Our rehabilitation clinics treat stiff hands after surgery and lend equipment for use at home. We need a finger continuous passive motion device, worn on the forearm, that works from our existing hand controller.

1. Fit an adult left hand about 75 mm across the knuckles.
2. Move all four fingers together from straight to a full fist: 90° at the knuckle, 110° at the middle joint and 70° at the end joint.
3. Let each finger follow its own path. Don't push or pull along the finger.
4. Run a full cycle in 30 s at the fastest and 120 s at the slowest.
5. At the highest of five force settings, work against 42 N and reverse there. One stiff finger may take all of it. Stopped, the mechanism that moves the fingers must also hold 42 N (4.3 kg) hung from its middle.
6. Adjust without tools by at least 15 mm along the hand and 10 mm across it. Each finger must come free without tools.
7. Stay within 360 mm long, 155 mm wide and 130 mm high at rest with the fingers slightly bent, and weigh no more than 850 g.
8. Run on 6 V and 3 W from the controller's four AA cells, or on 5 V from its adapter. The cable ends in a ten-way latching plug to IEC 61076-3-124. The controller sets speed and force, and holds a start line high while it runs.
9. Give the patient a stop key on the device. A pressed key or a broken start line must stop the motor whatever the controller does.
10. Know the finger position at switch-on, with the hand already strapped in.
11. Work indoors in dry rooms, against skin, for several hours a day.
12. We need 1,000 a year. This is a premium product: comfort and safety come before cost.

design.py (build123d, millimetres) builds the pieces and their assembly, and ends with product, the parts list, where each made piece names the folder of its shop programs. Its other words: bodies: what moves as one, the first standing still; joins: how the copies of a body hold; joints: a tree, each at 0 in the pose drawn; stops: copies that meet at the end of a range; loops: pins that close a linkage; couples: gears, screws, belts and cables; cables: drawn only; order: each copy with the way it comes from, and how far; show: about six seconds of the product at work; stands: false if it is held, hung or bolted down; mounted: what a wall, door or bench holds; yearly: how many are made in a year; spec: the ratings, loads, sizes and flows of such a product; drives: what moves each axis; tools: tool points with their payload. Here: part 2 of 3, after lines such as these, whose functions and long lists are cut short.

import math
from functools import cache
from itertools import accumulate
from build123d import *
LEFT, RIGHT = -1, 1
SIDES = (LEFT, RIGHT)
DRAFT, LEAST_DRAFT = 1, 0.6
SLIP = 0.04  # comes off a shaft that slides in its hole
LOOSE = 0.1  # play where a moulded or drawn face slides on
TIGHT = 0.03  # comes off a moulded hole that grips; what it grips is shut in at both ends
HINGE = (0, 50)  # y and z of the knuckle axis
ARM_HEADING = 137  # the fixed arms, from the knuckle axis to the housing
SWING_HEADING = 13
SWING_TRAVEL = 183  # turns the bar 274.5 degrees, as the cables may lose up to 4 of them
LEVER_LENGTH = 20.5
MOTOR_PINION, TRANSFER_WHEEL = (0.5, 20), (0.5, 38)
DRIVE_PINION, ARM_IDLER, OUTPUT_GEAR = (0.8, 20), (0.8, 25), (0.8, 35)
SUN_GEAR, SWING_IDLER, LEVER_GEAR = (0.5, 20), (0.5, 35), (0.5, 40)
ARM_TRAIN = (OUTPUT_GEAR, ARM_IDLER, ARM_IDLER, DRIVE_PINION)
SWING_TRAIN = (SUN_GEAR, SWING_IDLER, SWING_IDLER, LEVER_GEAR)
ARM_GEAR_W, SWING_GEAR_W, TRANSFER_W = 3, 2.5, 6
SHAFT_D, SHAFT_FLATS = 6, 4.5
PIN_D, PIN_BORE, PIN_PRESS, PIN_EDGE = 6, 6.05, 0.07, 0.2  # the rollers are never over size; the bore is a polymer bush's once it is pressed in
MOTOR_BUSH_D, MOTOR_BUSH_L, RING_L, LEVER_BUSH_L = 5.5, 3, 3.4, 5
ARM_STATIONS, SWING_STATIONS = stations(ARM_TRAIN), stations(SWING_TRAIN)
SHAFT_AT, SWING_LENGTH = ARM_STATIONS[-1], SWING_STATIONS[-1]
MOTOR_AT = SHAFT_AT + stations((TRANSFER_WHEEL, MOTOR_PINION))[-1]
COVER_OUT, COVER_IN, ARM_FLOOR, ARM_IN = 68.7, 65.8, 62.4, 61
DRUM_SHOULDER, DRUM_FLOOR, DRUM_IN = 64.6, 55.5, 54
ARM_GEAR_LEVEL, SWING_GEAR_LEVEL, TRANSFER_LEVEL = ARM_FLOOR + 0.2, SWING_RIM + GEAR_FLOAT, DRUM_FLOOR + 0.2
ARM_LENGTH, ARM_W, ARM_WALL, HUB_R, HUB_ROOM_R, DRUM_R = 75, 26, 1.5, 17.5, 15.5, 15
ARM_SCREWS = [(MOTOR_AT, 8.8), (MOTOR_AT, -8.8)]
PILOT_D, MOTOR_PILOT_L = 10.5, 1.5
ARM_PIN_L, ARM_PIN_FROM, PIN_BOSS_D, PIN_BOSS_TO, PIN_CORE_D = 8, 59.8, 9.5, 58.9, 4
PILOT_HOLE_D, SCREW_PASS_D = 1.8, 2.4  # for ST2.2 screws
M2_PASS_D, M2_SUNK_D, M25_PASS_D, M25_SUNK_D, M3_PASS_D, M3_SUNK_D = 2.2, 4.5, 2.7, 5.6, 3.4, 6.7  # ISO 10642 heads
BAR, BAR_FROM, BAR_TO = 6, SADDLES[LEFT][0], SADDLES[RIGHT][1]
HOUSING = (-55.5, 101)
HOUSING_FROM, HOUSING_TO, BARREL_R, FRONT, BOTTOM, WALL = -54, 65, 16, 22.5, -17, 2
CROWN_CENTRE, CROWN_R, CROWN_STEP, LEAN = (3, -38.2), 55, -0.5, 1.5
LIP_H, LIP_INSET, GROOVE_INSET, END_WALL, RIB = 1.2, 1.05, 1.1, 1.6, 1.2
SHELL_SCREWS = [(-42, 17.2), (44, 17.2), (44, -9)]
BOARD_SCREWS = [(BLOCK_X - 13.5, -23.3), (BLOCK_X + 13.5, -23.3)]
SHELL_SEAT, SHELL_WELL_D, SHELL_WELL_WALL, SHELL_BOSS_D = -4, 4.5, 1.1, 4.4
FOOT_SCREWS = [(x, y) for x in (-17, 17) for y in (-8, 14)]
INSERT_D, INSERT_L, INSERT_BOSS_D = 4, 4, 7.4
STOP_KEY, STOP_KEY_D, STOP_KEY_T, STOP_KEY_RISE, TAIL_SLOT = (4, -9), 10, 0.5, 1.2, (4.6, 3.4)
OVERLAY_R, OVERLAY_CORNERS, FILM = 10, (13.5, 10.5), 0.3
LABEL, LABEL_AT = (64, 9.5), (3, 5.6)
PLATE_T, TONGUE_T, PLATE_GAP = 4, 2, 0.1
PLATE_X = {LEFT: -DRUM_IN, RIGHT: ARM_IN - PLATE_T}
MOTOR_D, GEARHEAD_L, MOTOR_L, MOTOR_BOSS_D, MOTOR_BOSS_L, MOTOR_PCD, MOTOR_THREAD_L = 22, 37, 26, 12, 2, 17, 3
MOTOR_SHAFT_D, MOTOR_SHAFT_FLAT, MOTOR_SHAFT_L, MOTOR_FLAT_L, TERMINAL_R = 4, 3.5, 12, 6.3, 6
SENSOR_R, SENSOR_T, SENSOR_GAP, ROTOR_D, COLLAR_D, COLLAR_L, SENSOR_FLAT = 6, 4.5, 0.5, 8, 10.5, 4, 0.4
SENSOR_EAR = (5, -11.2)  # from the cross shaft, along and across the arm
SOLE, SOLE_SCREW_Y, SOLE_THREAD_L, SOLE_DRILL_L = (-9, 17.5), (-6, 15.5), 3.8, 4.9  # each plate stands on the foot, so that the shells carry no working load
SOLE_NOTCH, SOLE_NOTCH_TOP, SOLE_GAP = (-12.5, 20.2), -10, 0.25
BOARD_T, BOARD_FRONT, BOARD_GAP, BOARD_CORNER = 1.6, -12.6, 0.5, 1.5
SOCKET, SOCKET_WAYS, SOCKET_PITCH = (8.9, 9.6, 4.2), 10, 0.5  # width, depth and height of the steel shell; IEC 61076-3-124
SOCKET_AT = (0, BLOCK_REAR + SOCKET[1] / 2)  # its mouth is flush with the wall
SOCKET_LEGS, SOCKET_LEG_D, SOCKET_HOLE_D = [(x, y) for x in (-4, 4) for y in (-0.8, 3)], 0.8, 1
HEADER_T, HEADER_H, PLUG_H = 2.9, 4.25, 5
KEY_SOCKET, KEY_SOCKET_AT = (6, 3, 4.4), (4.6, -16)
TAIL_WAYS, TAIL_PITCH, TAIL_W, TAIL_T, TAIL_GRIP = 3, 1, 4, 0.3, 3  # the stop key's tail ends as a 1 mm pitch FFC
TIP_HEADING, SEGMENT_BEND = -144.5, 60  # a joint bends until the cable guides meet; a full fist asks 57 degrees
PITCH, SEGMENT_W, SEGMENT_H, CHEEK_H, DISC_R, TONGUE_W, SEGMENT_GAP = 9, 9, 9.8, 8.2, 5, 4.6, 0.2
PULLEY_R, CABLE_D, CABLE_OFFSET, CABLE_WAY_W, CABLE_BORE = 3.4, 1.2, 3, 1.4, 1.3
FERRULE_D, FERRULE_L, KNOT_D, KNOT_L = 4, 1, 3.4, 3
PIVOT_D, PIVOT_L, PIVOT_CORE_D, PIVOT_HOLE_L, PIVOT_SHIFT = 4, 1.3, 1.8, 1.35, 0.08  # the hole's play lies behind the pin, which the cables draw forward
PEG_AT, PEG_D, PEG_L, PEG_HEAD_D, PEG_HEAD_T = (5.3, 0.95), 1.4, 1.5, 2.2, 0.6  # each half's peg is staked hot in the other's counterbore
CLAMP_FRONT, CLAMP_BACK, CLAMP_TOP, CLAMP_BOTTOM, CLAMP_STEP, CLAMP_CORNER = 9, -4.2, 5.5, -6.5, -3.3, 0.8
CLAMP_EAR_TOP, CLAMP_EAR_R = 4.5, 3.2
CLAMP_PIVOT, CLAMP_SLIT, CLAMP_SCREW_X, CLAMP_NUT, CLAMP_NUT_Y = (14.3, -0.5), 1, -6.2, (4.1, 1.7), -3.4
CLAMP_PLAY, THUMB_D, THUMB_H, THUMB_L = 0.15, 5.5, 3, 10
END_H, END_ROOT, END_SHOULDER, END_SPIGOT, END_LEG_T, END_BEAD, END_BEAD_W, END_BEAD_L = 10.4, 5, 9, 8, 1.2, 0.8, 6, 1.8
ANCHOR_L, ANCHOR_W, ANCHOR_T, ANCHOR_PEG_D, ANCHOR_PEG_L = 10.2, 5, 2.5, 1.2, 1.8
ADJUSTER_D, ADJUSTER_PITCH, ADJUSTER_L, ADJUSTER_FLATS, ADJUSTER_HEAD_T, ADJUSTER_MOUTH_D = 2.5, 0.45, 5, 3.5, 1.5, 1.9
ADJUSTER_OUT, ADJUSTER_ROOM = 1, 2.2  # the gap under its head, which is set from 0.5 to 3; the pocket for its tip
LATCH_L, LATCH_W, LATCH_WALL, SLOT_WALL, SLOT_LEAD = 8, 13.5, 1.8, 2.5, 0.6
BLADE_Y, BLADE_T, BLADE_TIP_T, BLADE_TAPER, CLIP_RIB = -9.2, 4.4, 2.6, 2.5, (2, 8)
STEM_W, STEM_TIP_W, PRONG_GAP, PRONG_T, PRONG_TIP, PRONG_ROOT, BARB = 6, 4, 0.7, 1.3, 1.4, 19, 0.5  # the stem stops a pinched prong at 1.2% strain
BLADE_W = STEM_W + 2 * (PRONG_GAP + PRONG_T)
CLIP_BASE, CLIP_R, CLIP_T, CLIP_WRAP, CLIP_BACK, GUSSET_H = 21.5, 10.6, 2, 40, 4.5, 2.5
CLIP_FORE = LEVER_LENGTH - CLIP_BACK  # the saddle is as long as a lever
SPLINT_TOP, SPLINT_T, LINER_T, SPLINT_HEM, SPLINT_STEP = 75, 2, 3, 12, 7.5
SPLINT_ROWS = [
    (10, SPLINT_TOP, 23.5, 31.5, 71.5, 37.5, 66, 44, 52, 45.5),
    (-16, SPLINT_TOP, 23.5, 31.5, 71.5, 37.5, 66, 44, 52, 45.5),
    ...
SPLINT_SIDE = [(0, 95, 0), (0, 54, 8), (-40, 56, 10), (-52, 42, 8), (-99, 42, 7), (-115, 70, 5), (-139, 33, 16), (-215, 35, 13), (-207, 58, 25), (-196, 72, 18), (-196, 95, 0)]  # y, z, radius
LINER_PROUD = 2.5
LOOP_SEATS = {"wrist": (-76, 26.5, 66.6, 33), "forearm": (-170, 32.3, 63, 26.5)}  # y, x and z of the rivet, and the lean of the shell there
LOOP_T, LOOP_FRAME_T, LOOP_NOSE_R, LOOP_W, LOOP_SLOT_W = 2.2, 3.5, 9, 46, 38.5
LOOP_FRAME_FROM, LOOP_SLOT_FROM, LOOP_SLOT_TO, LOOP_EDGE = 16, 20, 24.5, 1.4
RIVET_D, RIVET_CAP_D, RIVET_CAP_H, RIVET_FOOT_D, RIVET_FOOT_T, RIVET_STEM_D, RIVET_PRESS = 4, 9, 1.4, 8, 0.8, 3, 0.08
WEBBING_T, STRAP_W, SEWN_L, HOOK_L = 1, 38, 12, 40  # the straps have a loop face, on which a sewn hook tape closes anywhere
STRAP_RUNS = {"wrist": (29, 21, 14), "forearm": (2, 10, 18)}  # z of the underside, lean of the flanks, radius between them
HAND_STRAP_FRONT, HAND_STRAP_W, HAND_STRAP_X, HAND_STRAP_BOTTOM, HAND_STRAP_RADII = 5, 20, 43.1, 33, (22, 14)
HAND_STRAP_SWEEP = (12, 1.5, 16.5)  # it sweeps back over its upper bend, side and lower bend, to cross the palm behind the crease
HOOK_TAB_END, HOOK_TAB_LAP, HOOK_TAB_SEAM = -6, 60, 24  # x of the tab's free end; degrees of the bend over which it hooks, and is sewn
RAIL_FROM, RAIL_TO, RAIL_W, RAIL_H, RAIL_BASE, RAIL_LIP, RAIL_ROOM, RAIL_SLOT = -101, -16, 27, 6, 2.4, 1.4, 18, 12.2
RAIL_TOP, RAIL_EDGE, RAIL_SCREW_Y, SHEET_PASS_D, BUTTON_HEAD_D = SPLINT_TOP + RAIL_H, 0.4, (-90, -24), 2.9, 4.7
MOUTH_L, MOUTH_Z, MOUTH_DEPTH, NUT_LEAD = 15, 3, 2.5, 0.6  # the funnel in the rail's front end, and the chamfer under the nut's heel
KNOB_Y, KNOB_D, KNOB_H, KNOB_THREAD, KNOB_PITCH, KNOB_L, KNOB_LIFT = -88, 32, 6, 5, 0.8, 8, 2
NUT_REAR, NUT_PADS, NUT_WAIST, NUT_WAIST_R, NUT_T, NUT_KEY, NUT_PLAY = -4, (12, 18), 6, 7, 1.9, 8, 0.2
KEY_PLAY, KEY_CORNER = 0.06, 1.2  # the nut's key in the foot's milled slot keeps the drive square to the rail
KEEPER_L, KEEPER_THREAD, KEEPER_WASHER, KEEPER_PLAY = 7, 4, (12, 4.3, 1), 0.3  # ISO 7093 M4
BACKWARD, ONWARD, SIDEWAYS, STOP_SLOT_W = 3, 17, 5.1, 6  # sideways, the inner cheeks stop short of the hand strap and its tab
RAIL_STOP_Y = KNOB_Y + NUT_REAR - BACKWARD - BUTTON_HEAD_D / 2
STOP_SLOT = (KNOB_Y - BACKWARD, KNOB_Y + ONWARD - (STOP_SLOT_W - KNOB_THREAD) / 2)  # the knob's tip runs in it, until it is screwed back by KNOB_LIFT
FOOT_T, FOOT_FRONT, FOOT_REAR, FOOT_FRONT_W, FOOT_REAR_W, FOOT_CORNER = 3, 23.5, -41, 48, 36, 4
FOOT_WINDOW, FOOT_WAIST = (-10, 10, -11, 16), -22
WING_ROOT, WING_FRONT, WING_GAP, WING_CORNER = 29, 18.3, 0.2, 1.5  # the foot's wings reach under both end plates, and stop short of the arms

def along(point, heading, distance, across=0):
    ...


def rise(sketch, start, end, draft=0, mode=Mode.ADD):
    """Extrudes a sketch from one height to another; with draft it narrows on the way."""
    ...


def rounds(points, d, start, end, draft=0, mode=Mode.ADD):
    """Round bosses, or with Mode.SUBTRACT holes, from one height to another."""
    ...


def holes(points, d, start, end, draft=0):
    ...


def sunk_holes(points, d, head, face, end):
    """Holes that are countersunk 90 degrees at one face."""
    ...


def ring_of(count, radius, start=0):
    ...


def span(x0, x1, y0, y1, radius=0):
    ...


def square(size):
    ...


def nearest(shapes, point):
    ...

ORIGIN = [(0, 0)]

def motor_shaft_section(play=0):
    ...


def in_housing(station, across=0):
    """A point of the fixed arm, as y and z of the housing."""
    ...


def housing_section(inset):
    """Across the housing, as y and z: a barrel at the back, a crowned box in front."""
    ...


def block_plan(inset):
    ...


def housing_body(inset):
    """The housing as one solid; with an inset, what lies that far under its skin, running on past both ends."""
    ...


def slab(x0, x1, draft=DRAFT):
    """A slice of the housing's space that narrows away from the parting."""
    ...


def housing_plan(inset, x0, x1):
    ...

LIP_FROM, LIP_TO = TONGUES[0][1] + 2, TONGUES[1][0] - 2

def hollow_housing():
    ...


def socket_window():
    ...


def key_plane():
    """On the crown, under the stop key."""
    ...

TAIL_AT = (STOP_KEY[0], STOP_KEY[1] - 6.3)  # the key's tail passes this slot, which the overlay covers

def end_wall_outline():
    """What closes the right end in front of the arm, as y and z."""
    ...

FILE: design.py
def make_top_shell():
    high = 2 * BARREL_R
    with BuildPart() as inside:
        extrude(end_wall_outline(), amount=HOUSING_TO, dir=(1, 0, 0))
        add(slab(HOUSING_FROM, HOUSING_TO), mode=Mode.INTERSECT)
        add(slab(HOUSING_FROM, HOUSING_TO - END_WALL, DRAFT * 1.2), mode=Mode.SUBTRACT)
        rounds(SHELL_SCREWS + BOARD_SCREWS, SHELL_BOSS_D, 0, high, -DRAFT)
        for x, y in SHELL_SCREWS[:2]:
            rise(span(x - RIB / 2, x + RIB / 2, y, FRONT), 0, high, -LEAST_DRAFT)
        holes(SHELL_SCREWS + BOARD_SCREWS, PILOT_HOLE_D, 0, high, LEAST_DRAFT)
        add(housing_body(WALL / 4), mode=Mode.INTERSECT)
        rise(housing_plan(0, LIP_FROM, LIP_TO) - housing_plan(WALL + 0.2, LIP_FROM - 1, LIP_TO + 1), -1, LIP_H + 0.2, mode=Mode.SUBTRACT)
    with BuildPart() as shell:
        add(hollow_housing())
        split(bisect_by=Plane.XY)
        rise(housing_plan(LIP_INSET - 0.1, LIP_FROM - 0.2, LIP_TO + 0.2), 0, LIP_H + 0.2, mode=Mode.SUBTRACT)
        add(inside.part)
        rise(socket_window(), 0, SOCKET[2] + 0.3, DRAFT * 3, Mode.SUBTRACT)
        with Locations(key_plane().offset(-STOP_KEY_T)):
            Cone(STOP_KEY_D / 2 + 0.1, STOP_KEY_D / 2 + 0.4, 1, align=(Align.CENTER, Align.CENTER, Align.MIN), mode=Mode.SUBTRACT)
        rise(Pos(*TAIL_AT) * span(-TAIL_SLOT[0] / 2, TAIL_SLOT[0] / 2, -TAIL_SLOT[1] / 2, TAIL_SLOT[1] / 2, 0.5), BARREL_R - 6, BARREL_R, mode=Mode.SUBTRACT)
    return shell.part


def arm_notch():
    """Where the right arm leaves the housing."""
    heel = in_housing(SHAFT_AT, ARM_W / 2 + 0.4)
    start = along(heel, ARM_HEADING, (BOTTOM + WALL - heel[1]) / math.sin(math.radians(ARM_HEADING)))[0]
    return span(PIN_BOSS_TO - 0.6, HOUSING_TO + 5, start, FRONT + 5)


def sole_notches():
    """Where the end plates reach down to the foot."""
    with BuildSketch() as notches:
        for x in PLATE_X.values():
            add(span(x - SOLE_GAP, x + PLATE_T + SOLE_GAP, *SOLE_NOTCH))
    return notches.sketch


def make_bottom_shell():
    with BuildPart() as inside:
        for points, top in ((SHELL_SCREWS, 0), (BOARD_SCREWS, -BOARD_T)):
            rounds(points, SHELL_WELL_D + 2 * SHELL_WELL_WALL, top, BOTTOM, -LEAST_DRAFT)
        rounds(FOOT_SCREWS, INSERT_BOSS_D, BOTTOM + INSERT_L + 0.5, BOTTOM, -DRAFT)
        add(housing_body(WALL / 4), mode=Mode.INTERSECT)
    with BuildSketch() as lip:
        add(housing_plan(LIP_INSET, LIP_FROM, LIP_TO))
        add(housing_plan(WALL, LIP_FROM - 1, LIP_TO + 1), mode=Mode.SUBTRACT)
        add(socket_window(), mode=Mode.SUBTRACT)
    with BuildPart() as shell:
        add(hollow_housing())
        split(bisect_by=Plane.XY, keep=Keep.BOTTOM)
        add(inside.part)
        rise(lip.sketch, 0, LIP_H)
        rise(arm_notch(), 1, BOTTOM - 1, DRAFT, Mode.SUBTRACT)
        rise(sole_notches(), SOLE_NOTCH_TOP, BOTTOM - 1, DRAFT, Mode.SUBTRACT)
        holes(SHELL_SCREWS + BOARD_SCREWS, SHELL_WELL_D, SHELL_SEAT, BOTTOM - 1, -LEAST_DRAFT)
        holes(SHELL_SCREWS + BOARD_SCREWS, SCREW_PASS_D, SHELL_SEAT, 0)
        holes(FOOT_SCREWS, INSERT_D, BOTTOM, BOTTOM + INSERT_L + 0.5, LEAST_DRAFT)
    return shell.part


def overlay_outline():
    with BuildSketch() as outline:
        Circle(OVERLAY_R)
        Polygon((0, -OVERLAY_R), (OVERLAY_CORNERS[1], -OVERLAY_R), (OVERLAY_CORNERS[0], OVERLAY_R), (0, OVERLAY_R), align=None)
        fillet(outline.vertices().filter_by(lambda v: v.X > OVERLAY_R), 0.8)
        Circle(STOP_KEY_D / 2 - 0.2, mode=Mode.SUBTRACT)
    return outline.sketch


def make_overlay():
    with BuildPart() as overlay:
        with BuildSketch(Plane.YZ), Locations((0, -CROWN_R)):
            Circle(CROWN_R + FILM)
            Circle(CROWN_R, mode=Mode.SUBTRACT)
        extrude(amount=2 * OVERLAY_R, both=True)
        rise(overlay_outline(), -3, 1, mode=Mode.INTERSECT)
    return overlay.part


def label_outline():
    return span(-LABEL[0] / 2, LABEL[0] / 2, -LABEL[1] / 2, LABEL[1] / 2, 1)


def make_rating_label():
    with BuildPart() as label:
        rise(label_outline(), 0, FILM)
    return label.part


SENSOR_SCREW = in_housing(SHAFT_AT + SENSOR_EAR[0], SENSOR_EAR[1])
MOTOR_SCREWS = [in_housing(MOTOR_AT + s, t) for s, t in ring_of(4, MOTOR_PCD / 2, 45)]


def tangent_point(point, arc, way):
    """Where a straight from the point meets the arc, on one side or the other."""
    gap = Vector(point) - arc.arc_center
    return along(tuple(arc.arc_center), math.degrees(math.atan2(gap.Y, gap.X) + way * math.acos(arc.radius / gap.length)), arc.radius)


def plate_outline(inset):
    """The housing's section without its step, which a cutter can't follow, and drawn down to a sole."""
    sole = [(y, BOTTOM) for y in SOLE]
    with BuildSketch() as outline:
        add(housing_section(inset))
        step = CROWN_STEP + inset
        add(span(0, FRONT, BARREL_R - inset, 2 * BARREL_R), mode=Mode.SUBTRACT)
        add(span(0, step + 1, 0, BARREL_R - inset))
        rear, front = (tangent_point(end, nearest(outline.edges().filter_by(GeomType.CIRCLE), end), way) for end, way in zip(sole, SIDES))
        Polygon(rear, *sole, front, align=None)
    return outline.sketch


def make_end_plate():
    with BuildPart() as plate:
        rise(plate_outline(WALL + PLATE_GAP), 0, PLATE_T - TONGUE_T)
        rise(plate_outline(GROOVE_INSET + LOOSE / 2), PLATE_T - TONGUE_T, PLATE_T)
        holes([in_housing(SHAFT_AT)], PILOT_D, 0, PLATE_T)
        holes([in_housing(MOTOR_AT)], MOTOR_BOSS_D, 0, PLATE_T)
        sunk_holes(MOTOR_SCREWS, M2_PASS_D, M2_SUNK_D, 0, PLATE_T)
        holes([in_housing(*p) for p in ARM_SCREWS], 2.5, 0, PLATE_T)
        holes([SENSOR_SCREW], 2, 0, PLATE_T)
        with Locations(*[Plane((y, BOTTOM, PLATE_T / 2), z_dir=(0, -1, 0)) for y in SOLE_SCREW_Y]):
            Hole(1, SOLE_THREAD_L)
            Hole(0.8, SOLE_DRILL_L)
    return plate.part


def board_outline(inset=0):
    with BuildSketch() as outline:
        add(block_plan(WALL + BOARD_GAP + inset))
        add(span(-HOUSING_TO, HOUSING_TO, BOARD_FRONT - inset, FRONT), mode=Mode.SUBTRACT)
        fillet(outline.vertices().group_by(Axis.Y)[-1], BOARD_CORNER)
    return outline.sketch


def make_drive_board():
    with BuildPart() as board:
        rise(board_outline(), 0, BOARD_T)
        holes(BOARD_SCREWS, SCREW_PASS_D, 0, BOARD_T)
        holes([(SOCKET_AT[0] + x, SOCKET_AT[1] + y) for x, y in SOCKET_LEGS], SOCKET_HOLE_D, 0, BOARD_T)
    return board.part


# ---------------------------------------------------------------- finger links; X runs along the link, Z along the bar

CHEEK_FROM, GUIDE_AT = TONGUE_W / 2 + SEGMENT_GAP, PITCH / 2
WAY_FLOOR, WAY_ROOF = CABLE_OFFSET - CABLE_WAY_W / 2, CABLE_OFFSET + CABLE_D / 2


def stop_face(height):
    """How far from its pivot a guide of this height ends, so that it meets its neighbour flat at the greatest bend."""
    return height / 2 * math.tan(math.radians(SEGMENT_BEND / 2))


def fork_side(length, height):
    """What a segment and a finger end share: a cheek over the pin of the piece before, and a guide with a socket for its pulley."""
    with BuildSketch() as cheek:
        Circle(DISC_R)
        add(span(0, length, -CHEEK_H / 2, CHEEK_H / 2))
    with BuildSketch() as guide:
        Polygon((0, 0), (stop_face(height), -height / 2), (length, -height / 2), (length, height / 2), (stop_face(height), height / 2), align=None)
        Circle(PULLEY_R + SEGMENT_GAP, mode=Mode.SUBTRACT)
    return cheek.sketch, guide.sketch


def tongue(start):
    """What a segment and a clamp share: the front of a guide, and the pulley at PITCH."""
    corner = PITCH - stop_face(SEGMENT_H)
    with BuildSketch() as outline:
        Polygon((start, -SEGMENT_H / 2), (corner, -SEGMENT_H / 2), (PITCH, 0), (corner, SEGMENT_H / 2), (start, SEGMENT_H / 2), align=None)
        with Locations((PITCH, 0)):
            Circle(PULLEY_R)
    return outline.sketch


def cable_ways(start, end):
    """Both ways, from a pulley under the rounded guide and up the next; from or to the guide's middle, they run on straight."""
    with BuildSketch() as ways:
        add(span(GUIDE_AT if start else 0, GUIDE_AT if end < PITCH else PITCH, WAY_FLOOR, END_H))
        with Locations((GUIDE_AT, WAY_ROOF + PULLEY_R)):
            Circle(PULLEY_R, mode=Mode.SUBTRACT)
        add(span(start, end, WAY_FLOOR, WAY_ROOF))
        if end == PITCH:
            with Locations((PITCH, 0)):
                Circle(PULLEY_R, mode=Mode.SUBTRACT)
        mirror(about=Plane.XZ)
    return ways.sketch


def pivot_pin(point, way=1):
    tip = TONGUE_W / 2 + PIVOT_L
    rounds([point], PIVOT_D, way * TONGUE_W / 2, way * (tip - PIN_EDGE))
    rounds([point], PIVOT_D, way * (tip - PIN_EDGE), way * tip, 45)


def pegs_and_ways(length, staked):
    """A half's peg as it is staked, or as it is moulded; the hole for the other half's peg; the pivot's hole; the cables' ways."""
    eye = [(PEG_AT[0], -PEG_AT[1])]
    rounds([PEG_AT], PEG_D, 0, -PEG_L - (0 if staked else PEG_HEAD_T * (PEG_HEAD_D / PEG_D) ** 2))
    if staked:
        rounds([PEG_AT], PEG_HEAD_D, -PEG_L, -PEG_L - PEG_HEAD_T)
    holes(eye, PEG_D + LOOSE, 0, PEG_L)
    holes(eye, PEG_HEAD_D + LOOSE, PEG_L, SEGMENT_W / 2, -LEAST_DRAFT)
    holes([(-PIVOT_SHIFT, 0)], PIVOT_D + SEGMENT_GAP, CHEEK_FROM, CHEEK_FROM + PIVOT_HOLE_L - SEGMENT_GAP)
    rise(cable_ways(0, length), 0, CABLE_WAY_W / 2, mode=Mode.SUBTRACT)


def make_segment_half(staked=True):
    cheek, guide = fork_side(PITCH - stop_face(SEGMENT_H), SEGMENT_H)
    with BuildPart() as half:
        rise(cheek, CHEEK_FROM, SEGMENT_W / 2)
        rise(guide, 0, CHEEK_FROM)
        holes([(PITCH, 0)], 2 * (DISC_R + SEGMENT_GAP), TONGUE_W / 2, SEGMENT_W / 2)
        fillet(half.edges().group_by(Axis.Z)[-1].filter_by(lambda e: e.center().X < stop_face(SEGMENT_H)), 0.6)
        rise(tongue(GUIDE_AT), 0, TONGUE_W / 2)
        pivot_pin((PITCH, 0))
        pegs_and_ways(PITCH, staked)
    return half.part


END_LATCH_TO, END_LEG_FROM, ANCHOR_PEG = END_SHOULDER + LATCH_L + LOOSE, END_SPIGOT / 2 - END_LEG_T, (END_SHOULDER + ANCHOR_T / 2, 0)
CABLE_SIDES = [(0, -CABLE_OFFSET), (0, CABLE_OFFSET)]


def make_finger_end_half(staked=True):
    cheek, guide = fork_side(END_SHOULDER, END_H)
    face, pocket = END_SPIGOT / 2, ADJUSTER_D / 2 + LOOSE
    with BuildPart() as half:
        rise(cheek, CHEEK_FROM, SEGMENT_W / 2)
        fillet(half.edges().group_by(Axis.Z)[-1].filter_by(GeomType.CIRCLE), 0.6)
        rise(guide, 0, CHEEK_FROM)
        rise(span(END_ROOT, END_SHOULDER, -END_H / 2, END_H / 2), CHEEK_FROM, SEGMENT_W / 2)
        rise(span(END_SHOULDER - 0.2, END_LATCH_TO + END_BEAD_L + 0.1, -END_H / 2, END_H / 2), END_LEG_FROM, face)  # a sprung leg, on edge to the couple
        with BuildSketch(Plane.XZ):  # the bead that keeps the latch on
            Polygon((END_LATCH_TO, face - 0.1), (END_LATCH_TO + END_BEAD_L, face - 0.1), (END_LATCH_TO + 0.3, face + END_BEAD), (END_LATCH_TO, face + END_BEAD), align=None)
        extrude(amount=END_BEAD_W / 2, both=True)
        rounds([ANCHOR_PEG], ANCHOR_PEG_D, END_LEG_FROM, END_LEG_FROM - ANCHOR_PEG_L)
        for _, y in CABLE_SIDES:
            rise(span(END_SHOULDER - ADJUSTER_ROOM, END_SHOULDER, y - pocket, y + pocket), 0, pocket, mode=Mode.SUBTRACT)
        pegs_and_ways(END_SHOULDER - ADJUSTER_ROOM + 0.1, staked)
    return half.part


def make_anchor_plate():
    """Lies against the finger end's shoulder, on a peg of each half; Z runs along the link."""
    with BuildPart() as plate:
        rise(span(-ANCHOR_W / 2, ANCHOR_W / 2, -ANCHOR_L / 2, ANCHOR_L / 2), 0, ANCHOR_T)
        holes(CABLE_SIDES, ADJUSTER_D, 0, ANCHOR_T)
        with Locations(Location((0, 0, ANCHOR_T / 2), (0, 90, 0))):
            Hole((ANCHOR_PEG_D + LOOSE) / 2)
    return plate.part


def make_cable_adjuster():
    """A nut driver reaches it over the knot, once the latch is off. A nylon patch on its thread keeps it set."""
    with BuildPart() as screw:
        with BuildSketch():
            RegularPolygon(ADJUSTER_FLATS / 2, 6, major_radius=False)
        extrude(amount=ADJUSTER_HEAD_T)
        rounds(ORIGIN, ADJUSTER_D, 0, -ADJUSTER_L)
        sunk_holes(ORIGIN, CABLE_BORE, ADJUSTER_MOUTH_D, ADJUSTER_HEAD_T, -ADJUSTER_L)
    return screw.part


CLAMP_SEAT, CLAMP_POCKET, POCKET_W = CLAMP_FRONT - 0.8, FERRULE_L + KNOT_L + 0.4, FERRULE_D + LOOSE  # where the ferrules bear
CLAMP_NOSE = Pos(CLAMP_PIVOT[0] - PITCH, CLAMP_PIVOT[1])  # the nose is the front of a segment that would stand here


def clamp_moulding():
    w, y, rear = SEGMENT_W / 2, CLAMP_PIVOT[1], CLAMP_SCREW_X - 2 * CLAMP_EAR_R
    with BuildSketch() as outline:
        Polygon((CLAMP_FRONT, CLAMP_BOTTOM), (CLAMP_FRONT, CLAMP_TOP), (CLAMP_STEP, CLAMP_TOP), (CLAMP_STEP, CLAMP_EAR_TOP), (rear, CLAMP_EAR_TOP), (rear, CLAMP_BOTTOM), align=None)
        chamfer(outline.vertices().filter_by(lambda v: v.X > 0 or v.Y > CLAMP_EAR_TOP), CLAMP_CORNER)
    with BuildSketch(Plane.XZ) as plan:  # both jaws end in round ears about the screw
        Polygon((CLAMP_FRONT + 1, 0), (CLAMP_FRONT + 1, w), (CLAMP_BACK, w), (CLAMP_BACK + CLAMP_EAR_R - w, CLAMP_EAR_R), (CLAMP_SCREW_X, CLAMP_EAR_R), (CLAMP_SCREW_X, 0), align=None)
        mirror(about=Plane.XZ)
        with Locations((CLAMP_SCREW_X, 0)):
            Circle(CLAMP_EAR_R)
    with BuildPart() as clamp:
        for way in (-1, 1):
            rise(outline.sketch, 0, way * w, LEAST_DRAFT)
        extrude(plan.sketch, amount=2 * CLAMP_TOP, both=True, mode=Mode.INTERSECT)
        for way in (-1, 1):
            rise(CLAMP_NOSE * tongue(GUIDE_AT - 1.5), 0, way * TONGUE_W / 2)
            pivot_pin(CLAMP_PIVOT, way)
            holes([CLAMP_PIVOT], PIVOT_CORE_D, 0, way * w, -LEAST_DRAFT)
            rise(span(rear, 0, -CLAMP_SLIT / 2, CLAMP_SLIT / 2), 0, way * w, -LEAST_DRAFT, Mode.SUBTRACT)
            rise(span(CLAMP_SCREW_X - CLAMP_NUT[0] / 2, CLAMP_SCREW_X + CLAMP_NUT[0] / 2, CLAMP_NUT_Y - CLAMP_NUT[1] / 2, CLAMP_NUT_Y + CLAMP_NUT[1] / 2), 0, way * w, -LEAST_DRAFT, Mode.SUBTRACT)
        rise(square(BAR + CLAMP_PLAY), -w, w, mode=Mode.SUBTRACT)
        # The pocket for a ferrule and its knot opens to one side and the cable's way to the other, so that neither can leave once the cable is threaded
        rise(CLAMP_NOSE * cable_ways(GUIDE_AT - 1.5, PITCH), CABLE_WAY_W / 2, -TONGUE_W / 2, mode=Mode.SUBTRACT)
        for cable in (y - CABLE_OFFSET, y + CABLE_OFFSET):
            rise(span(CLAMP_SEAT - 0.05, CLAMP_FRONT + 0.1, cable - CABLE_WAY_W / 2, cable + CABLE_WAY_W / 2), CABLE_WAY_W / 2, -w, -LEAST_DRAFT, Mode.SUBTRACT)
            rise(span(CLAMP_SEAT - CLAMP_POCKET, CLAMP_SEAT, cable - POCKET_W / 2, cable + POCKET_W / 2), -FERRULE_D / 2, w, -LEAST_DRAFT, Mode.SUBTRACT)
    return clamp.part


def make_bar_clamp():
    with BuildPart() as clamp:
        add(clamp_moulding())
        with Locations(Location((CLAMP_SCREW_X, 0, 0), (90, 0, 0))):
            Hole(M2_PASS_D / 2)
    return clamp.part


def clip_slot(grow=0):
    w, t = (BLADE_W + LOOSE) / 2 + grow, BLADE_T / 2 + LOOSE + grow
    return span(-w, w, BLADE_Y - t, BLADE_Y + t)


def make_clip_latch():
    """A sleeve on the finger end, with a funnel-mouthed slot for the clip; Z runs along the link."""
    w, h = (END_SPIGOT + LOOSE) / 2, (END_H + LOOSE) / 2
    with BuildPart() as latch:
        rise(span(-LATCH_W / 2, LATCH_W / 2, BLADE_Y - BLADE_T / 2 - LOOSE - SLOT_WALL, END_H / 2 + LATCH_WALL, 1.2), 0, LATCH_L, DRAFT)
        for end in (0, LATCH_L):
            rise(span(-w, w, -h, h), LATCH_L / 2, end, -LEAST_DRAFT, Mode.SUBTRACT)
            rise(clip_slot(), LATCH_L / 2, end, -LEAST_DRAFT, Mode.SUBTRACT)
        rise(clip_slot(SLOT_LEAD), LATCH_L, LATCH_L - SLOT_LEAD, 45, Mode.SUBTRACT)
    return latch.part


def make_finger_clip():
    """A gusseted saddle that is taped to the nail, and a blade: a ribbed stem that carries the load, between two sprung prongs whose
    ends stand clear above the latch to be pinched. Y runs along the link, Z along the finger."""
    w, catch = BLADE_W / 2, END_SHOULDER - LOOSE
    with BuildSketch() as blade:
        Polygon((0, CLIP_BASE + 0.5), (0, PRONG_TIP), (STEM_TIP_W / 2, PRONG_TIP), (STEM_W / 2, catch), (STEM_W / 2, PRONG_ROOT), (w - PRONG_T, PRONG_ROOT), (w - PRONG_T, PRONG_TIP),
                (w - BARB, PRONG_TIP), (w, PRONG_TIP + 1), (w, catch - 3), (w + BARB, catch - 0.5), (w + BARB, catch), (w, catch), (w, CLIP_BASE + 2), align=None)
        fillet(blade.vertices().filter_by(lambda v: abs(v.Y - PRONG_ROOT) < 0.01), 0.3)
        mirror(about=Plane.YZ)
    with BuildSketch(Plane.YZ) as taper:
        Polygon((PRONG_TIP, BLADE_TIP_T / 2), (PRONG_TIP + BLADE_TAPER, BLADE_T / 2), (PRONG_TIP, BLADE_T / 2), align=None)
        mirror(about=Plane.XZ)
    centre = (0, CLIP_BASE + CLIP_R)
    with BuildSketch() as saddle:
        with Locations(centre):
            Circle(CLIP_R)
            Circle(CLIP_R - CLIP_T, mode=Mode.SUBTRACT)
        Polygon(centre, along(centre, -90 - CLIP_WRAP, 2 * CLIP_R), along(centre, -90 + CLIP_WRAP, 2 * CLIP_R), align=None, mode=Mode.INTERSECT)
    foot, rib = CLIP_BASE + 0.5, CLIP_RIB[1] / 2
    with BuildSketch(Plane.YZ) as gussets:  # the shoulder of the fore one seats on the latch
        Polygon((END_LATCH_TO, rib), (END_LATCH_TO, -BLADE_T / 2), (CLIP_BASE, -CLIP_BACK), (foot, -CLIP_BACK), (foot, CLIP_FORE), (CLIP_BASE, CLIP_FORE), (CLIP_BASE - GUSSET_H, rib + 0.5), align=None)
    with BuildPart() as clip:
        for end in (CLIP_FORE, -CLIP_BACK):
            rise(span(-CLIP_RIB[0] / 2, CLIP_RIB[0] / 2, END_LATCH_TO - 1, foot + 1), 0, end, LEAST_DRAFT)
        extrude(gussets.sketch, amount=CLIP_RIB[0], both=True, mode=Mode.INTERSECT)
        rise(blade.sketch, -BLADE_T / 2, BLADE_T / 2)
        extrude(taper.sketch, amount=BLADE_W, both=True, mode=Mode.SUBTRACT)
        rise(saddle.sketch, 0, CLIP_FORE, LEAST_DRAFT)
        rise(saddle.sketch, 0, -CLIP_BACK, LEAST_DRAFT)
    return clip.part


# ---------------------------------------------------------------- splint

def splint_row(y):
    """The row at y, in a straight line between the given ones."""
    a, b = next((a, b) for a, b in zip(SPLINT_ROWS, SPLINT_ROWS[1:]) if b[0] <= y + 1e-6)
    t = (y - a[0]) / (b[0] - a[0])
    return [u + (v - u) * t for u, v in zip(a, b)]


def splint_points(y, inset, count=22):
    """Half a section, from the spine to the hem, at even steps."""
    rows = [splint_row(min(max(y + dy, SPLINT_ROWS[-1][0]), SPLINT_ROWS[0][0])) for dy in (-4, -2, 0, 2, 4)]
    _, top, spine, *rest, hem = (sum(values) / len(rows) for values in zip(*rows))
    foot, shoulder, knee = (Vector(rest[k], rest[k + 1]) for k in (0, 2, 4))
    flank = (knee - shoulder).normalized() * 3
    corners = [Vector(0, top), Vector(spine - 7, top), Vector(spine, top), foot, shoulder, shoulder + flank, knee - flank, knee, Vector(hem, SPLINT_HEM)]
    for _ in range(4):  # round the corners
        corners = [corners[0], *(p for a, b in zip(corners, corners[1:]) for p in (a * 0.75 + b * 0.25, a * 0.25 + b * 0.75)), corners[-1]]
    line = Wire.make_polygon(corners, close=False)
    points = [line.position_at(k / count) for k in range(count + 1)]
    ways = [Vector(1, 0), *((b - a).normalized() for a, b in zip(points, points[2:])), (points[-1] - points[-2]).normalized()]
    return [(p.X + inset * w.Y, p.Y - inset * w.X) for p, w in zip(points, ways)]


@cache
def splint_body(inset):
    """The arm-shaped solid whose skin lies that far under the splint's outer face."""
    first, last = SPLINT_ROWS[0][0], SPLINT_ROWS[-1][0]
    count, sections = round((first - last) / SPLINT_STEP), []
    for y in (first + (last - first) * k / count for k in range(count + 1)):
        half = splint_points(y, inset)
        points = [Vector(-x, y, z) for x, z in half[:0:-1]] + [Vector(x, y, z) for x, z in half]
        sections.append(Wire([Edge.make_spline(points, parameters=list(range(len(points)))), Edge.make_line(points[-1], points[0])]))
    return Solid.make_loft(sections)

def splint_side(longer=0):
    """The splint as seen from the side."""
    corners = [(y - longer * (y < -180), z) for y, z, _ in SPLINT_SIDE]
    with BuildSketch(Plane.YZ) as side:
        Polygon(*corners[::-1], align=None)
        for corner, (_, _, radius) in zip(corners, SPLINT_SIDE):
            if radius:
                fillet(nearest(side.sketch_local.vertices(), corner), radius)
    return side.sketch


def loop_plane(side, seat):
    """On the shell at a rivet: X runs down the flank, Z outward."""
    y, x, z, lean = LOOP_SEATS[seat]
    s, c = math.sin(math.radians(lean)), math.cos(math.radians(lean))
    return Plane((side * x, y, z), x_dir=(side * s, 0, -c), z_dir=(side * c, 0, s))


LOOPS = [(side, seat) for seat in LOOP_SEATS for side in SIDES]
# The rail is screwed on from inside, with heads flush under the liner; the stop screw's tip ends within the sheet
RAIL_STOP, RAIL_SCREWS = [(0, RAIL_STOP_Y)], [(side * (RAIL_W + RAIL_ROOM) / 4, y) for y in RAIL_SCREW_Y for side in SIDES]


def make_splint_shell():
    with BuildPart() as shell:
        add(splint_body(0))
        extrude(splint_side(), amount=60, both=True, mode=Mode.INTERSECT)
        add(splint_body(SPLINT_T), mode=Mode.SUBTRACT)
        holes(RAIL_STOP, SHEET_PASS_D, SPLINT_TOP + 1, SPLINT_TOP - SPLINT_T - 1)
        sunk_holes(RAIL_SCREWS, SHEET_PASS_D, M25_SUNK_D + 2, SPLINT_TOP - SPLINT_T - 1, SPLINT_TOP + 1)
        with Locations(*[loop_plane(*loop) for loop in LOOPS]):
            Cylinder(RIVET_D / 2 + 0.1, 3 * SPLINT_T, mode=Mode.SUBTRACT)
    return shell.part


def make_liner():
    with BuildPart() as liner:
        add(splint_body(SPLINT_T))
        extrude(splint_side(LINER_PROUD), amount=60, both=True, mode=Mode.INTERSECT)
        add(splint_body(SPLINT_T + LINER_T), mode=Mode.SUBTRACT)
    return liner.part


LOOP_BAR = LOOP_SLOT_TO + LOOP_FRAME_T / 2


def make_strap_loop():
    end, w = LOOP_SLOT_TO + LOOP_FRAME_T, LOOP_W / 2
    with BuildSketch() as tab:
        Circle(LOOP_NOSE_R)
        Polygon(along((0, 0), -128, LOOP_NOSE_R), (LOOP_FRAME_FROM + 1, 3 - w), (LOOP_FRAME_FROM + 1, w - 3), along((0, 0), 128, LOOP_NOSE_R), align=None)
        Circle((RIVET_D - RIVET_PRESS) / 2, mode=Mode.SUBTRACT)  # grips the rivet, so that the loop stays where it is turned
    with BuildSketch() as frame:
        add(span(LOOP_FRAME_FROM, end, -w, w, 4))
        add(span(LOOP_SLOT_FROM, LOOP_SLOT_TO, -LOOP_SLOT_W / 2, LOOP_SLOT_W / 2, 0.4), mode=Mode.SUBTRACT)
    with BuildPart() as loop:
        rise(frame.sketch, 0, LOOP_FRAME_T)
        fillet(loop.edges().filter_by(Plane.XY), LOOP_EDGE)
        rise(tab.sketch, 0, LOOP_T)
    return loop.part


def webbing(start, heading, runs, width, level=0):
    """A strip that follows runs along its middle: (length, 0, shift) straight, or (radius, turn to the left, shift). Over a run its edges move up by the shift."""
    def section(point, way, z):
        return Plane((*point, z + width / 2), x_dir=(0, 0, 1), z_dir=(*along((0, 0), way, 1), 0)) * span(-width / 2, width / 2, -WEBBING_T / 2, WEBBING_T / 2)

    here = start
    with BuildPart() as strap:
        for size, turn, shift in runs:
            radius = math.copysign(size, turn)
            centre, steps = along(here, heading, 0, radius), [k / 6 for k in range(7)]
            if not turn:
                extrude(section(here, heading, level), amount=math.hypot(size, shift), dir=(*along((0, 0), heading, size), shift))
            elif shift:
                loft([section(along(centre, heading + t * turn, 0, -radius), heading + t * turn, level + t * shift) for t in steps])
            else:
                revolve(section(here, heading, level), Axis((*centre, 0), (0, 0, turn)), abs(turn))
            here = along(centre, heading + turn, 0, -radius) if turn else along(here, heading, size)
            heading, level = heading + turn, level + shift
    return strap.part


def loop_strap_path(seat):
    """From the end that is sewn round the left loop's bar, under the arm, over the right loop's bar, and back under the arm to the hook tape."""
    underside, lean, radius = STRAP_RUNS[seat]
    point = loop_plane(RIGHT, seat).from_local_coords((LOOP_BAR, 0, LOOP_FRAME_T / 2))
    bar, wrap, up, height = (point.X, point.Z), (LOOP_FRAME_T + WEBBING_T) / 2 + 0.1, 90 - lean, underside + WEBBING_T / 2 + radius
    top, arc = along(bar, up, 0, wrap), along((0, height), up, 0, -radius)
    flank = (top[1] - arc[1]) / math.sin(math.radians(up))
    centre = (along(top, up, -flank)[0] - arc[0], height)

    def tail(outer):
        """The heading and length of the straight from the bar down to a bend of that radius."""
        gap = math.dist(bar, centre)
        return math.degrees(math.atan2(centre[1] - bar[1], centre[0] - bar[0]) + math.asin((outer - wrap) / gap)), math.sqrt(gap**2 - (outer - wrap) ** 2)

    sewn_r, free_r = radius + WEBBING_T + 0.05, radius + 2 * WEBBING_T
    (sewn_way, sewn_l), (free_way, free_l), seam = tail(sewn_r), tail(free_r), math.degrees((SEWN_L - 1) / sewn_r)
    end = along(centre, sewn_way - seam, 1, sewn_r)
    runs = [(1, 0), (sewn_r, -seam), (sewn_l, 0), (wrap, sewn_way - up), (flank, 0), (radius, up), (2 * centre[0], 0), (radius, up), (flank, 0),
            (wrap, free_way - up), (free_l, 0), (free_r, -180 - free_way), (centre[0] + HOOK_L / 2, 0)]
    return (-end[0], end[1]), seam - sewn_way, [(*run, 0) for run in runs]


HAND_BEND = (HAND_STRAP_X + WEBBING_T / 2 - HAND_STRAP_RADII[0], SPLINT_TOP + WEBBING_T / 2 - HAND_STRAP_RADII[0])  # the centre of the upper right bend


def hand_strap_path():
    """From under the hook tab over the top of the splint, round the palm, and up to the tab's seam."""
    (upper, lower), (over, down, under) = HAND_STRAP_RADII, HAND_STRAP_SWEEP
    side, heading = HAND_BEND[1] - HAND_STRAP_BOTTOM - WEBBING_T / 2 - lower, 180 - HOOK_TAB_LAP
    runs = [(1, 0, 0), (upper, HOOK_TAB_LAP, -over * HOOK_TAB_LAP / 90), (2 * HAND_BEND[0], 0, 0), (upper, 90, over), (side, 0, down), (lower, 90, under),
            (2 * (HAND_BEND[0] + upper - lower), 0, 0), (lower, 90, -under), (side, 0, -down), (upper, HOOK_TAB_SEAM, -over * HOOK_TAB_SEAM / 90)]
    return along(HAND_BEND, heading, -1, -upper), heading, runs, HAND_STRAP_W, over * HOOK_TAB_LAP / 90


def hook_tab_path():
    radius, over = HAND_STRAP_RADII[0] + WEBBING_T + 0.02, HAND_STRAP_SWEEP[0]
    return along(HAND_BEND, 90, -1, -radius), 90, [(1, 0, 0), (radius, 90, -over), (HAND_BEND[0] - HOOK_TAB_END, 0, 0)], HAND_STRAP_W, over


def make_wrist_strap():
    return webbing(*loop_strap_path("wrist"), STRAP_W)


def make_forearm_strap():
    return webbing(*loop_strap_path("forearm"), STRAP_W)


def make_hand_strap():
    return webbing(*hand_strap_path())


def make_hook_tab():
    return webbing(*hook_tab_path())


def hook_tape_outline():
    return span(-HOOK_L / 2, HOOK_L / 2, -STRAP_W / 2, STRAP_W / 2, 3)


def make_hook_tape():
    with BuildPart() as tape:
        rise(hook_tape_outline(), 0, WEBBING_T)
    return tape.part


# ---------------------------------------------------------------- mount

RAIL_HALF = [(RAIL_W / 2, 0), (RAIL_W / 2, RAIL_H - RAIL_EDGE), (RAIL_W / 2 - RAIL_EDGE, RAIL_H), (RAIL_SLOT / 2, RAIL_H), (RAIL_SLOT / 2, RAIL_H - RAIL_LIP), (RAIL_ROOM / 2, RAIL_H - RAIL_LIP), (RAIL_ROOM / 2, RAIL_BASE)]
RAIL_SECTION = RAIL_HALF + [(-x, z) for x, z in RAIL_HALF[::-1]]


def make_rail():
    with BuildPart() as rail:
        with BuildSketch(Plane.XZ.offset(-RAIL_TO)):
            Polygon(*RAIL_SECTION, align=None)
        extrude(amount=RAIL_TO - RAIL_FROM)
        holes(RAIL_STOP + RAIL_SCREWS, 2.5, 0, RAIL_H)
        with BuildSketch(), Locations((0, sum(STOP_SLOT) / 2)):
            SlotCenterToCenter(STOP_SLOT[1] - STOP_SLOT[0], STOP_SLOT_W, rotation=90)
        extrude(amount=RAIL_BASE, mode=Mode.SUBTRACT)
        with BuildSketch(Plane.XZ.offset(-RAIL_TO)), Locations((0, MOUTH_Z)):
            SlotCenterToCenter(MOUTH_L, 2 * MOUTH_DEPTH)
        extrude(amount=MOUTH_DEPTH - 0.2, taper=45, mode=Mode.SUBTRACT)
    return rail.part


NUT_KEY_H, KEEPER_H, NUT_KEY_W = RAIL_LIP + FOOT_T - 0.7, RAIL_LIP + FOOT_T + KEEPER_PLAY, RAIL_SLOT - NUT_PLAY
KEEPER_Y = HOUSING[0] + FOOT_FRONT + KEEPER_PLAY + KEEPER_L / 2 - KNOB_Y


def nut_outlines():
    """Two pads under the rail's lips: the rear one carries the key for the knob, the front one the keeper, whose washer holds the foot's toe down."""
    w, front = (RAIL_ROOM - NUT_PLAY) / 2, KEEPER_Y + KEEPER_L / 2
    with BuildSketch() as flange:
        add(span(-w, w, NUT_REAR, front, 1))
        for side in SIDES:
            add(span(*sorted((side * NUT_WAIST / 2, side * RAIL_W)), NUT_REAR + NUT_PADS[0], front - NUT_PADS[1], NUT_WAIST_R), mode=Mode.SUBTRACT)
    return flange.sketch, *(span(-NUT_KEY_W / 2, NUT_KEY_W / 2, y - length / 2, y + length / 2, KEY_CORNER) for y, length in ((0, NUT_KEY), (KEEPER_Y, KEEPER_L)))


def make_slide_nut():
    flange, key, keeper = nut_outlines()
    with BuildPart() as nut:
        rise(flange, -NUT_T, 0)
        with BuildSketch(Plane.YZ), Locations((NUT_REAR, -NUT_T)):
            RegularPolygon(NUT_LEAD, 4)
        extrude(amount=RAIL_ROOM / 2, both=True, mode=Mode.SUBTRACT)
        rise(key, 0, NUT_KEY_H)
        rise(keeper, 0, KEEPER_H)
        holes(ORIGIN, KNOB_THREAD, -NUT_T, NUT_KEY_H)
        holes([(0, KEEPER_Y)], KEEPER_THREAD, -NUT_T, KEEPER_H)
    return nut.part


def foot_slot(stock=0):
    w, length, knob = SIDEWAYS + NUT_KEY_W / 2 - stock, (NUT_KEY + KEY_PLAY) / 2 - stock, KNOB_Y - HOUSING[0]
    return span(-w, w, knob - length, knob + length, KEY_CORNER)


def foot_outline(stock=0):
    left, right = ([(FOOT_REAR_W / 2, FOOT_REAR), (FOOT_REAR_W / 2, FOOT_WAIST), (WING_ROOT, SOLE[0]), (tip, SOLE[0]), (tip, WING_FRONT), (WING_ROOT, WING_FRONT), (FOOT_FRONT_W / 2, FOOT_FRONT)]
                   for tip in (DRUM_IN - WING_GAP, ARM_IN - WING_GAP))
    with BuildSketch() as outline:
        Polygon(*right, *[(-x, y) for x, y in left[::-1]], align=None)
        fillet(outline.vertices().filter_by(lambda v: abs(v.X) <= WING_ROOT), FOOT_CORNER)
        fillet(outline.vertices().filter_by(lambda v: abs(v.X) > DRUM_IN - 1), WING_CORNER)
        add(foot_slot(stock), mode=Mode.SUBTRACT)
        add(span(*FOOT_WINDOW, FOOT_CORNER), mode=Mode.SUBTRACT)
    return outline.sketch


SOLE_SCREWS = [(x + PLATE_T / 2, y) for x in PLATE_X.values() for y in SOLE_SCREW_Y]


def make_foot():
    with BuildPart() as foot:
        rise(foot_outline(), 0, FOOT_T)
        sunk_holes(FOOT_SCREWS, M3_PASS_D, M3_SUNK_D, 0, FOOT_T)
        holes(SOLE_SCREWS, M2_PASS_D, 0, FOOT_T)
    return foot.part


# ---------------------------------------------------------------- bought parts

def shank(d, length):
    rounds(ORIGIN, d, 0, 0.12 * d - length)
    rounds(ORIGIN, d, 0.12 * d - length, -length, 45)


def cross_recess(d, top):
    for w, h in ((d, d / 4), (d / 4, d)):
        rise(span(-w / 2, w / 2, -h / 2, h / 2), top, top - d / 2.4, mode=Mode.SUBTRACT)


def make_sunk_screw(d, length, head):
    with BuildPart() as screw:
        shank(d, length)
        rounds(ORIGIN, head, 0, (d - head) / 2, 45)
        cross_recess(0.9 * d, 0)
    return screw.part


def make_domed_screw(d, length, head, height):
    with BuildPart() as screw:
        rounds(ORIGIN, head, 0, height)
        fillet(screw.edges().group_by(Axis.Z)[-1], 0.75 * height)
        shank(d, length)
        cross_recess(0.85 * d, height)
    return screw.part


def make_cap_screw(d, length, head):
    with BuildPart() as screw:
        rounds(ORIGIN, head, 0, d)
        chamfer(screw.edges().group_by(Axis.Z)[-1], d / 10)
        shank(d, length)
        with BuildSketch(Plane.XY.offset(d)):
            RegularPolygon(0.375 * d, 6, major_radius=False)
        extrude(amount=-d / 2, mode=Mode.SUBTRACT)
    return screw.part


def make_thumb_screw(d, length, head, height, grooves):
    with BuildPart() as screw:
        rounds(ORIGIN, head, 0, height)
        chamfer(screw.edges(), 0.4)
        holes(ring_of(grooves, head / 2 + 0.1), 0.7, 0, height)
        shank(d, length)
    return screw.part


def make_set_screw():
    with BuildPart() as screw:
        shank(2, 3)
        with BuildSketch():
            RegularPolygon(0.45, 6, major_radius=False)
        extrude(amount=-1.2, mode=Mode.SUBTRACT)
    return screw.part


def make_sleeve(d, bore, length, edge=0.0):
    with BuildPart() as sleeve:
        rounds(ORIGIN, d, 0, length)
        if edge:
            chamfer(sleeve.edges().filter_by(GeomType.CIRCLE), edge)
        if bore:
            holes(ORIGIN, bore, 0, length)
    return sleeve.part


def make_nut():
    with BuildPart() as nut:
        with BuildSketch():
            RegularPolygon(2, 6, major_radius=False, rotation=30)
            Circle(1, mode=Mode.SUBTRACT)
        extrude(amount=1.6)
    return nut.part


def make_rivet_post():
    with BuildPart() as post:
        rounds(ORIGIN, RIVET_FOOT_D, -SPLINT_T, -SPLINT_T - RIVET_FOOT_T)
        rounds(ORIGIN, RIVET_STEM_D, -SPLINT_T, LOOP_T)
    return post.part


def make_rivet_cap():
    with BuildPart() as cap:
        rounds(ORIGIN, RIVET_CAP_D, LOOP_T, LOOP_T + RIVET_CAP_H)
        fillet(cap.edges().group_by(Axis.Z)[-1], 1.1)
        rounds(ORIGIN, RIVET_D, LOOP_T, 0.4 - SPLINT_T)
        holes(ORIGIN, RIVET_STEM_D, -SPLINT_T, LOOP_T + 0.2)
    return cap.part


GEARHEAD_HOLES = ring_of(4, MOTOR_PCD / 2, 45)


def make_gear_head():
    with BuildPart() as head:
        rounds(ORIGIN, MOTOR_D, 0, -GEARHEAD_L)
        chamfer(head.edges().filter_by(GeomType.CIRCLE), 0.4)
        rounds(ORIGIN, MOTOR_BOSS_D - SLIP, 0, MOTOR_BOSS_L)
        holes(GEARHEAD_HOLES, 2, 0, -MOTOR_THREAD_L - 1)
        holes(ORIGIN, MOTOR_SHAFT_D + 0.1, MOTOR_BOSS_L, -MOTOR_SHAFT_D)
    return head.part


TERMINAL_L = 3


def make_motor():
    end = -GEARHEAD_L - MOTOR_L
    with BuildPart() as motor:
        rounds(ORIGIN, MOTOR_D - 0.2, -GEARHEAD_L, end)
        fillet(motor.edges().group_by(Axis.Z)[0], 0.7)
        rounds(ORIGIN, 7, end, end - 1.5)
        for x in (-TERMINAL_R, TERMINAL_R):
            rise(span(x - 0.25, x + 0.25, -1, 1), end, end - TERMINAL_L)
    return motor.part


def make_motor_shaft():
    with BuildPart() as shaft:
        rounds(ORIGIN, MOTOR_SHAFT_D, -MOTOR_SHAFT_D, MOTOR_SHAFT_L - MOTOR_FLAT_L)
        rise(motor_shaft_section(), MOTOR_SHAFT_L - MOTOR_FLAT_L, MOTOR_SHAFT_L)
    return shaft.part


def make_sensor_case():
    with BuildSketch() as outline:
        Circle(SENSOR_R)
        SlotCenterPoint((SENSOR_EAR[0] / 2, SENSOR_EAR[1] / 2), SENSOR_EAR, 7)
        Circle(ROTOR_D / 2 + 0.05, mode=Mode.SUBTRACT)
    with BuildPart() as case:
        rise(outline.sketch, 0, SENSOR_T)
        rounds([SENSOR_EAR], 6, SENSOR_T, SENSOR_T + SENSOR_GAP)
        holes([SENSOR_EAR], M2_PASS_D, 0, SENSOR_T + SENSOR_GAP)
    return case.part


def make_sensor_rotor():
    with BuildPart() as rotor:
        rounds(ORIGIN, ROTOR_D, -0.1, SENSOR_T)
        rounds(ORIGIN, COLLAR_D, -0.1, -COLLAR_L)
        holes(ORIGIN, SHAFT_D, -COLLAR_L, SENSOR_T)
        with Locations(Location((0, COLLAR_D / 2, -COLLAR_L / 2), (90, 0, 0))):
            Cylinder(1, COLLAR_D / 2 + 2, mode=Mode.SUBTRACT)
    return rotor.part


def make_stop_key():
    radius = STOP_KEY_D / 2 - 0.3
    with BuildPart() as key:
        with BuildSketch(Plane.XZ):
            with BuildLine():
                Polyline((0, STOP_KEY_RISE), (0, -STOP_KEY_T), (STOP_KEY_D / 2, -STOP_KEY_T), (STOP_KEY_D / 2, -0.25), (radius, -0.25), (radius, FILM))
                TangentArc((0, STOP_KEY_RISE), (radius, FILM), tangent=(1, 0))
            make_face()
        revolve(axis=Axis.Z)
    return key.part


def make_socket():
    w, depth, h = SOCKET
    with BuildPart() as socket:
        rise(span(-w / 2, w / 2, -depth / 2, depth / 2), 0, h)
        rise(span(0.4 - w / 2, w / 2 - 0.4, -depth, depth / 2 - 3), 0.4, h - 0.4, mode=Mode.SUBTRACT)
        rise(span(2 - w / 2, w / 2 - 2, 1.5 - depth / 2, depth / 2), h / 2 - 0.4, h / 2 + 0.4)
        rounds(SOCKET_LEGS, SOCKET_LEG_D, 0, -BOARD_T - 0.4)
    return socket.part


def make_key_socket():
    w, depth, h = KEY_SOCKET
    with BuildPart() as socket:
        rise(span(-w / 2, w / 2, -depth / 2, depth / 2), 0, h)
        rise(span(-(TAIL_W + LOOSE) / 2, (TAIL_W + LOOSE) / 2, -TAIL_T, TAIL_T), h, h - TAIL_GRIP, mode=Mode.SUBTRACT)
    return socket.part


def plug_outline(ways, grip=0):
    with BuildSketch() as outline:
        add(span(-ways / 2 - 0.4 - grip / 2, ways / 2 + 0.4 + grip / 2, -0.9, 0.6))
        add(span(-0.4, 0.4, 0, 1))  # the key
    return outline.sketch


def make_header(ways):
    with BuildPart() as header:
        rise(span(-ways / 2 - 1, ways / 2 + 1, -HEADER_T / 2, HEADER_T / 2), 0, HEADER_H)
        rise(plug_outline(ways), 1, HEADER_H, mode=Mode.SUBTRACT)
    return header.part


def make_plug(ways):
    with BuildPart() as plug:
        rise(plug_outline(ways, TIGHT), 1, HEADER_H)
        rise(span(-ways / 2 - 1, ways / 2 + 1, -1.2, 1.2), HEADER_H, PLUG_H)
    return plug.part


# ---------------------------------------------------------------- where everything stands

ACROSS, UP, DOWN, FORWARD, BACK = (1, 0, 0), (0, 0, 1), (0, 0, -1), (0, 1, 0), (0, -1, 0)
FLIP = Rot(180, 0, 0)
COPIES = {}  # piece: the body and place of each copy


def fit(piece, body, *places):
    """Notes copies of a piece, and gives their names."""
    known = COPIES.setdefault(piece, [])
    known += [(body, place) for place in places]
    return [f"{piece}-{k + 1}" for k in range(len(known) - len(places), len(known))]


def frame(side, point, heading, level=0):
    """X along the heading, Z outward on that side."""
    return Plane((side * level, *point), x_dir=(0, *along((0, 0), heading, 1)), z_dir=(side, 0, 0)).location


def spots(place, points, z, flipped=False):
    return [place * Pos(x, y, z) * (FLIP if flipped else Location()) for x, y in points]


def meshed(train, first, line):
    """The heading of a tooth on each gear of a train."""
    headings = [first]
    for a, b in zip(train, train[1:]):
        headings.append(line + 180 + 180 / b[1] - (headings[-1] - line) * a[1] / b[1])
    return headings


def put(copies, way, travel):
    return {"put": list(copies), "from": list(way), "travel": travel}


def aside(name, steps, way, travel):
    return [{"group": name, "steps": steps}, put(["@" + name], way, travel)]


def hinge(name, on, moves, point, x=0, **more):
    """Turning positive closes the hand."""
    return {"name": name, "type": "hinge", "on": on, "moves": moves, "at": [x, *point], "axis": [-1, 0, 0], **more}


def geared(follows, drive, gears, between, sign=-1, **more):
    return {"follows": follows, "drive": drive, "ratio": sign * gears[1][1] / gears[0][1], "between": between, **more}


ARM_AXES = [along(HINGE, ARM_HEADING, s) for s in ARM_STATIONS]
SWING_AXES = [along(HINGE, SWING_HEADING, s) for s in SWING_STATIONS]
SHAFT_AXIS, MOTOR_AXIS, LEVER_AXIS = ARM_AXES[-1], along(HINGE, ARM_HEADING, MOTOR_AT), SWING_AXES[-1]
ARM_PHASES, SWING_PHASES = meshed(ARM_TRAIN, SWING_HEADING, ARM_HEADING), meshed(SWING_TRAIN, ARM_HEADING, SWING_HEADING)
TIMING_ANGLE = SWING_HEADING - (ARM_HEADING - 180)  # of the main hinge, where the two arms are in line
SHAFT_PHASE, MOTOR_PHASE = meshed((TRANSFER_WHEEL, MOTOR_PINION), ARM_HEADING - TIMING_ANGLE * OUTPUT_GEAR[1] / DRIVE_PINION[1], ARM_HEADING)
LEVER_HEADING = SWING_PHASES[-1] - 5 * 360 / LEVER_GEAR[1]  # timed five teeth on
TIMED_LEVER = LEVER_HEADING - SWING_HEADING - TIMING_ANGLE * SUN_GEAR[1] / LEVER_GEAR[1]
BAR_AXIS = along(LEVER_AXIS, LEVER_HEADING, LEVER_LENGTH)
BAR_UP, TIP_WAY = ((0, *along((0, 0), heading, 1)) for heading in (LEVER_HEADING, TIP_HEADING))
EXTENSION = TIMING_ANGLE + 90 - SWING_TRAVEL  # a full fist lies a quarter turn past the arms in line
IN_HOUSING = Pos(0, *HOUSING)
joins, joints, couples, stops, cables = [], [], [], [], []


def join(how, copies, *others):
    joins.extend([copy, other, how] for copy in copies for other in others)


def bushed(wheels, bushes, way):
    """Presses a bush into each wheel, and gives the steps that put them on their pins."""
    steps = []
    for wheel, bush in zip(wheels, bushes):
        join("press", [bush], wheel)
        steps += aside(f"bushed {wheel}", [put([wheel], way, 5), put([bush], way, 8)], way, 15)
    return steps


# Motor, cross shaft and sensor between the two end plates
plates = fit("End plate", "drive", *[frame(RIGHT, HOUSING, 0, x) for x in PLATE_X.values()])
at_motor = frame(LEFT, MOTOR_AXIS, ARM_HEADING, DRUM_IN - PLATE_T)
gear_motor = fit("Gear head", "drive", at_motor) + fit("Motor", "drive", at_motor) + fit("Motor shaft", "motor shaft", frame(LEFT, MOTOR_AXIS, MOTOR_PHASE, DRUM_IN - PLATE_T))
motor_screws = fit("M2 screw", "drive", *spots(at_motor, GEARHEAD_HOLES, PLATE_T))
bush_ring = fit("Bush ring", "drive", frame(LEFT, MOTOR_AXIS, ARM_HEADING, DRUM_FLOOR - RING_L))
# The pinion stands between two bushes, which share its tooth force (128 N when the latch trips) and have less play than the gear head's bearing
motor_bush = fit("Motor bush", "drive", frame(LEFT, MOTOR_AXIS, ARM_HEADING, DRUM_FLOOR - MOTOR_BUSH_L))
pinion_bush = fit("Pinion bush", "drive", frame(LEFT, MOTOR_AXIS, ARM_HEADING, ARM_GEAR_LEVEL))
motor_pinion = fit("Motor pinion", "motor shaft", frame(LEFT, MOTOR_AXIS, MOTOR_PHASE, TRANSFER_LEVEL + TRANSFER_W) * FLIP)
at_shaft = frame(RIGHT, SHAFT_AXIS, SHAFT_PHASE)
cross_shaft = fit("Cross shaft", "cross shaft", at_shaft)
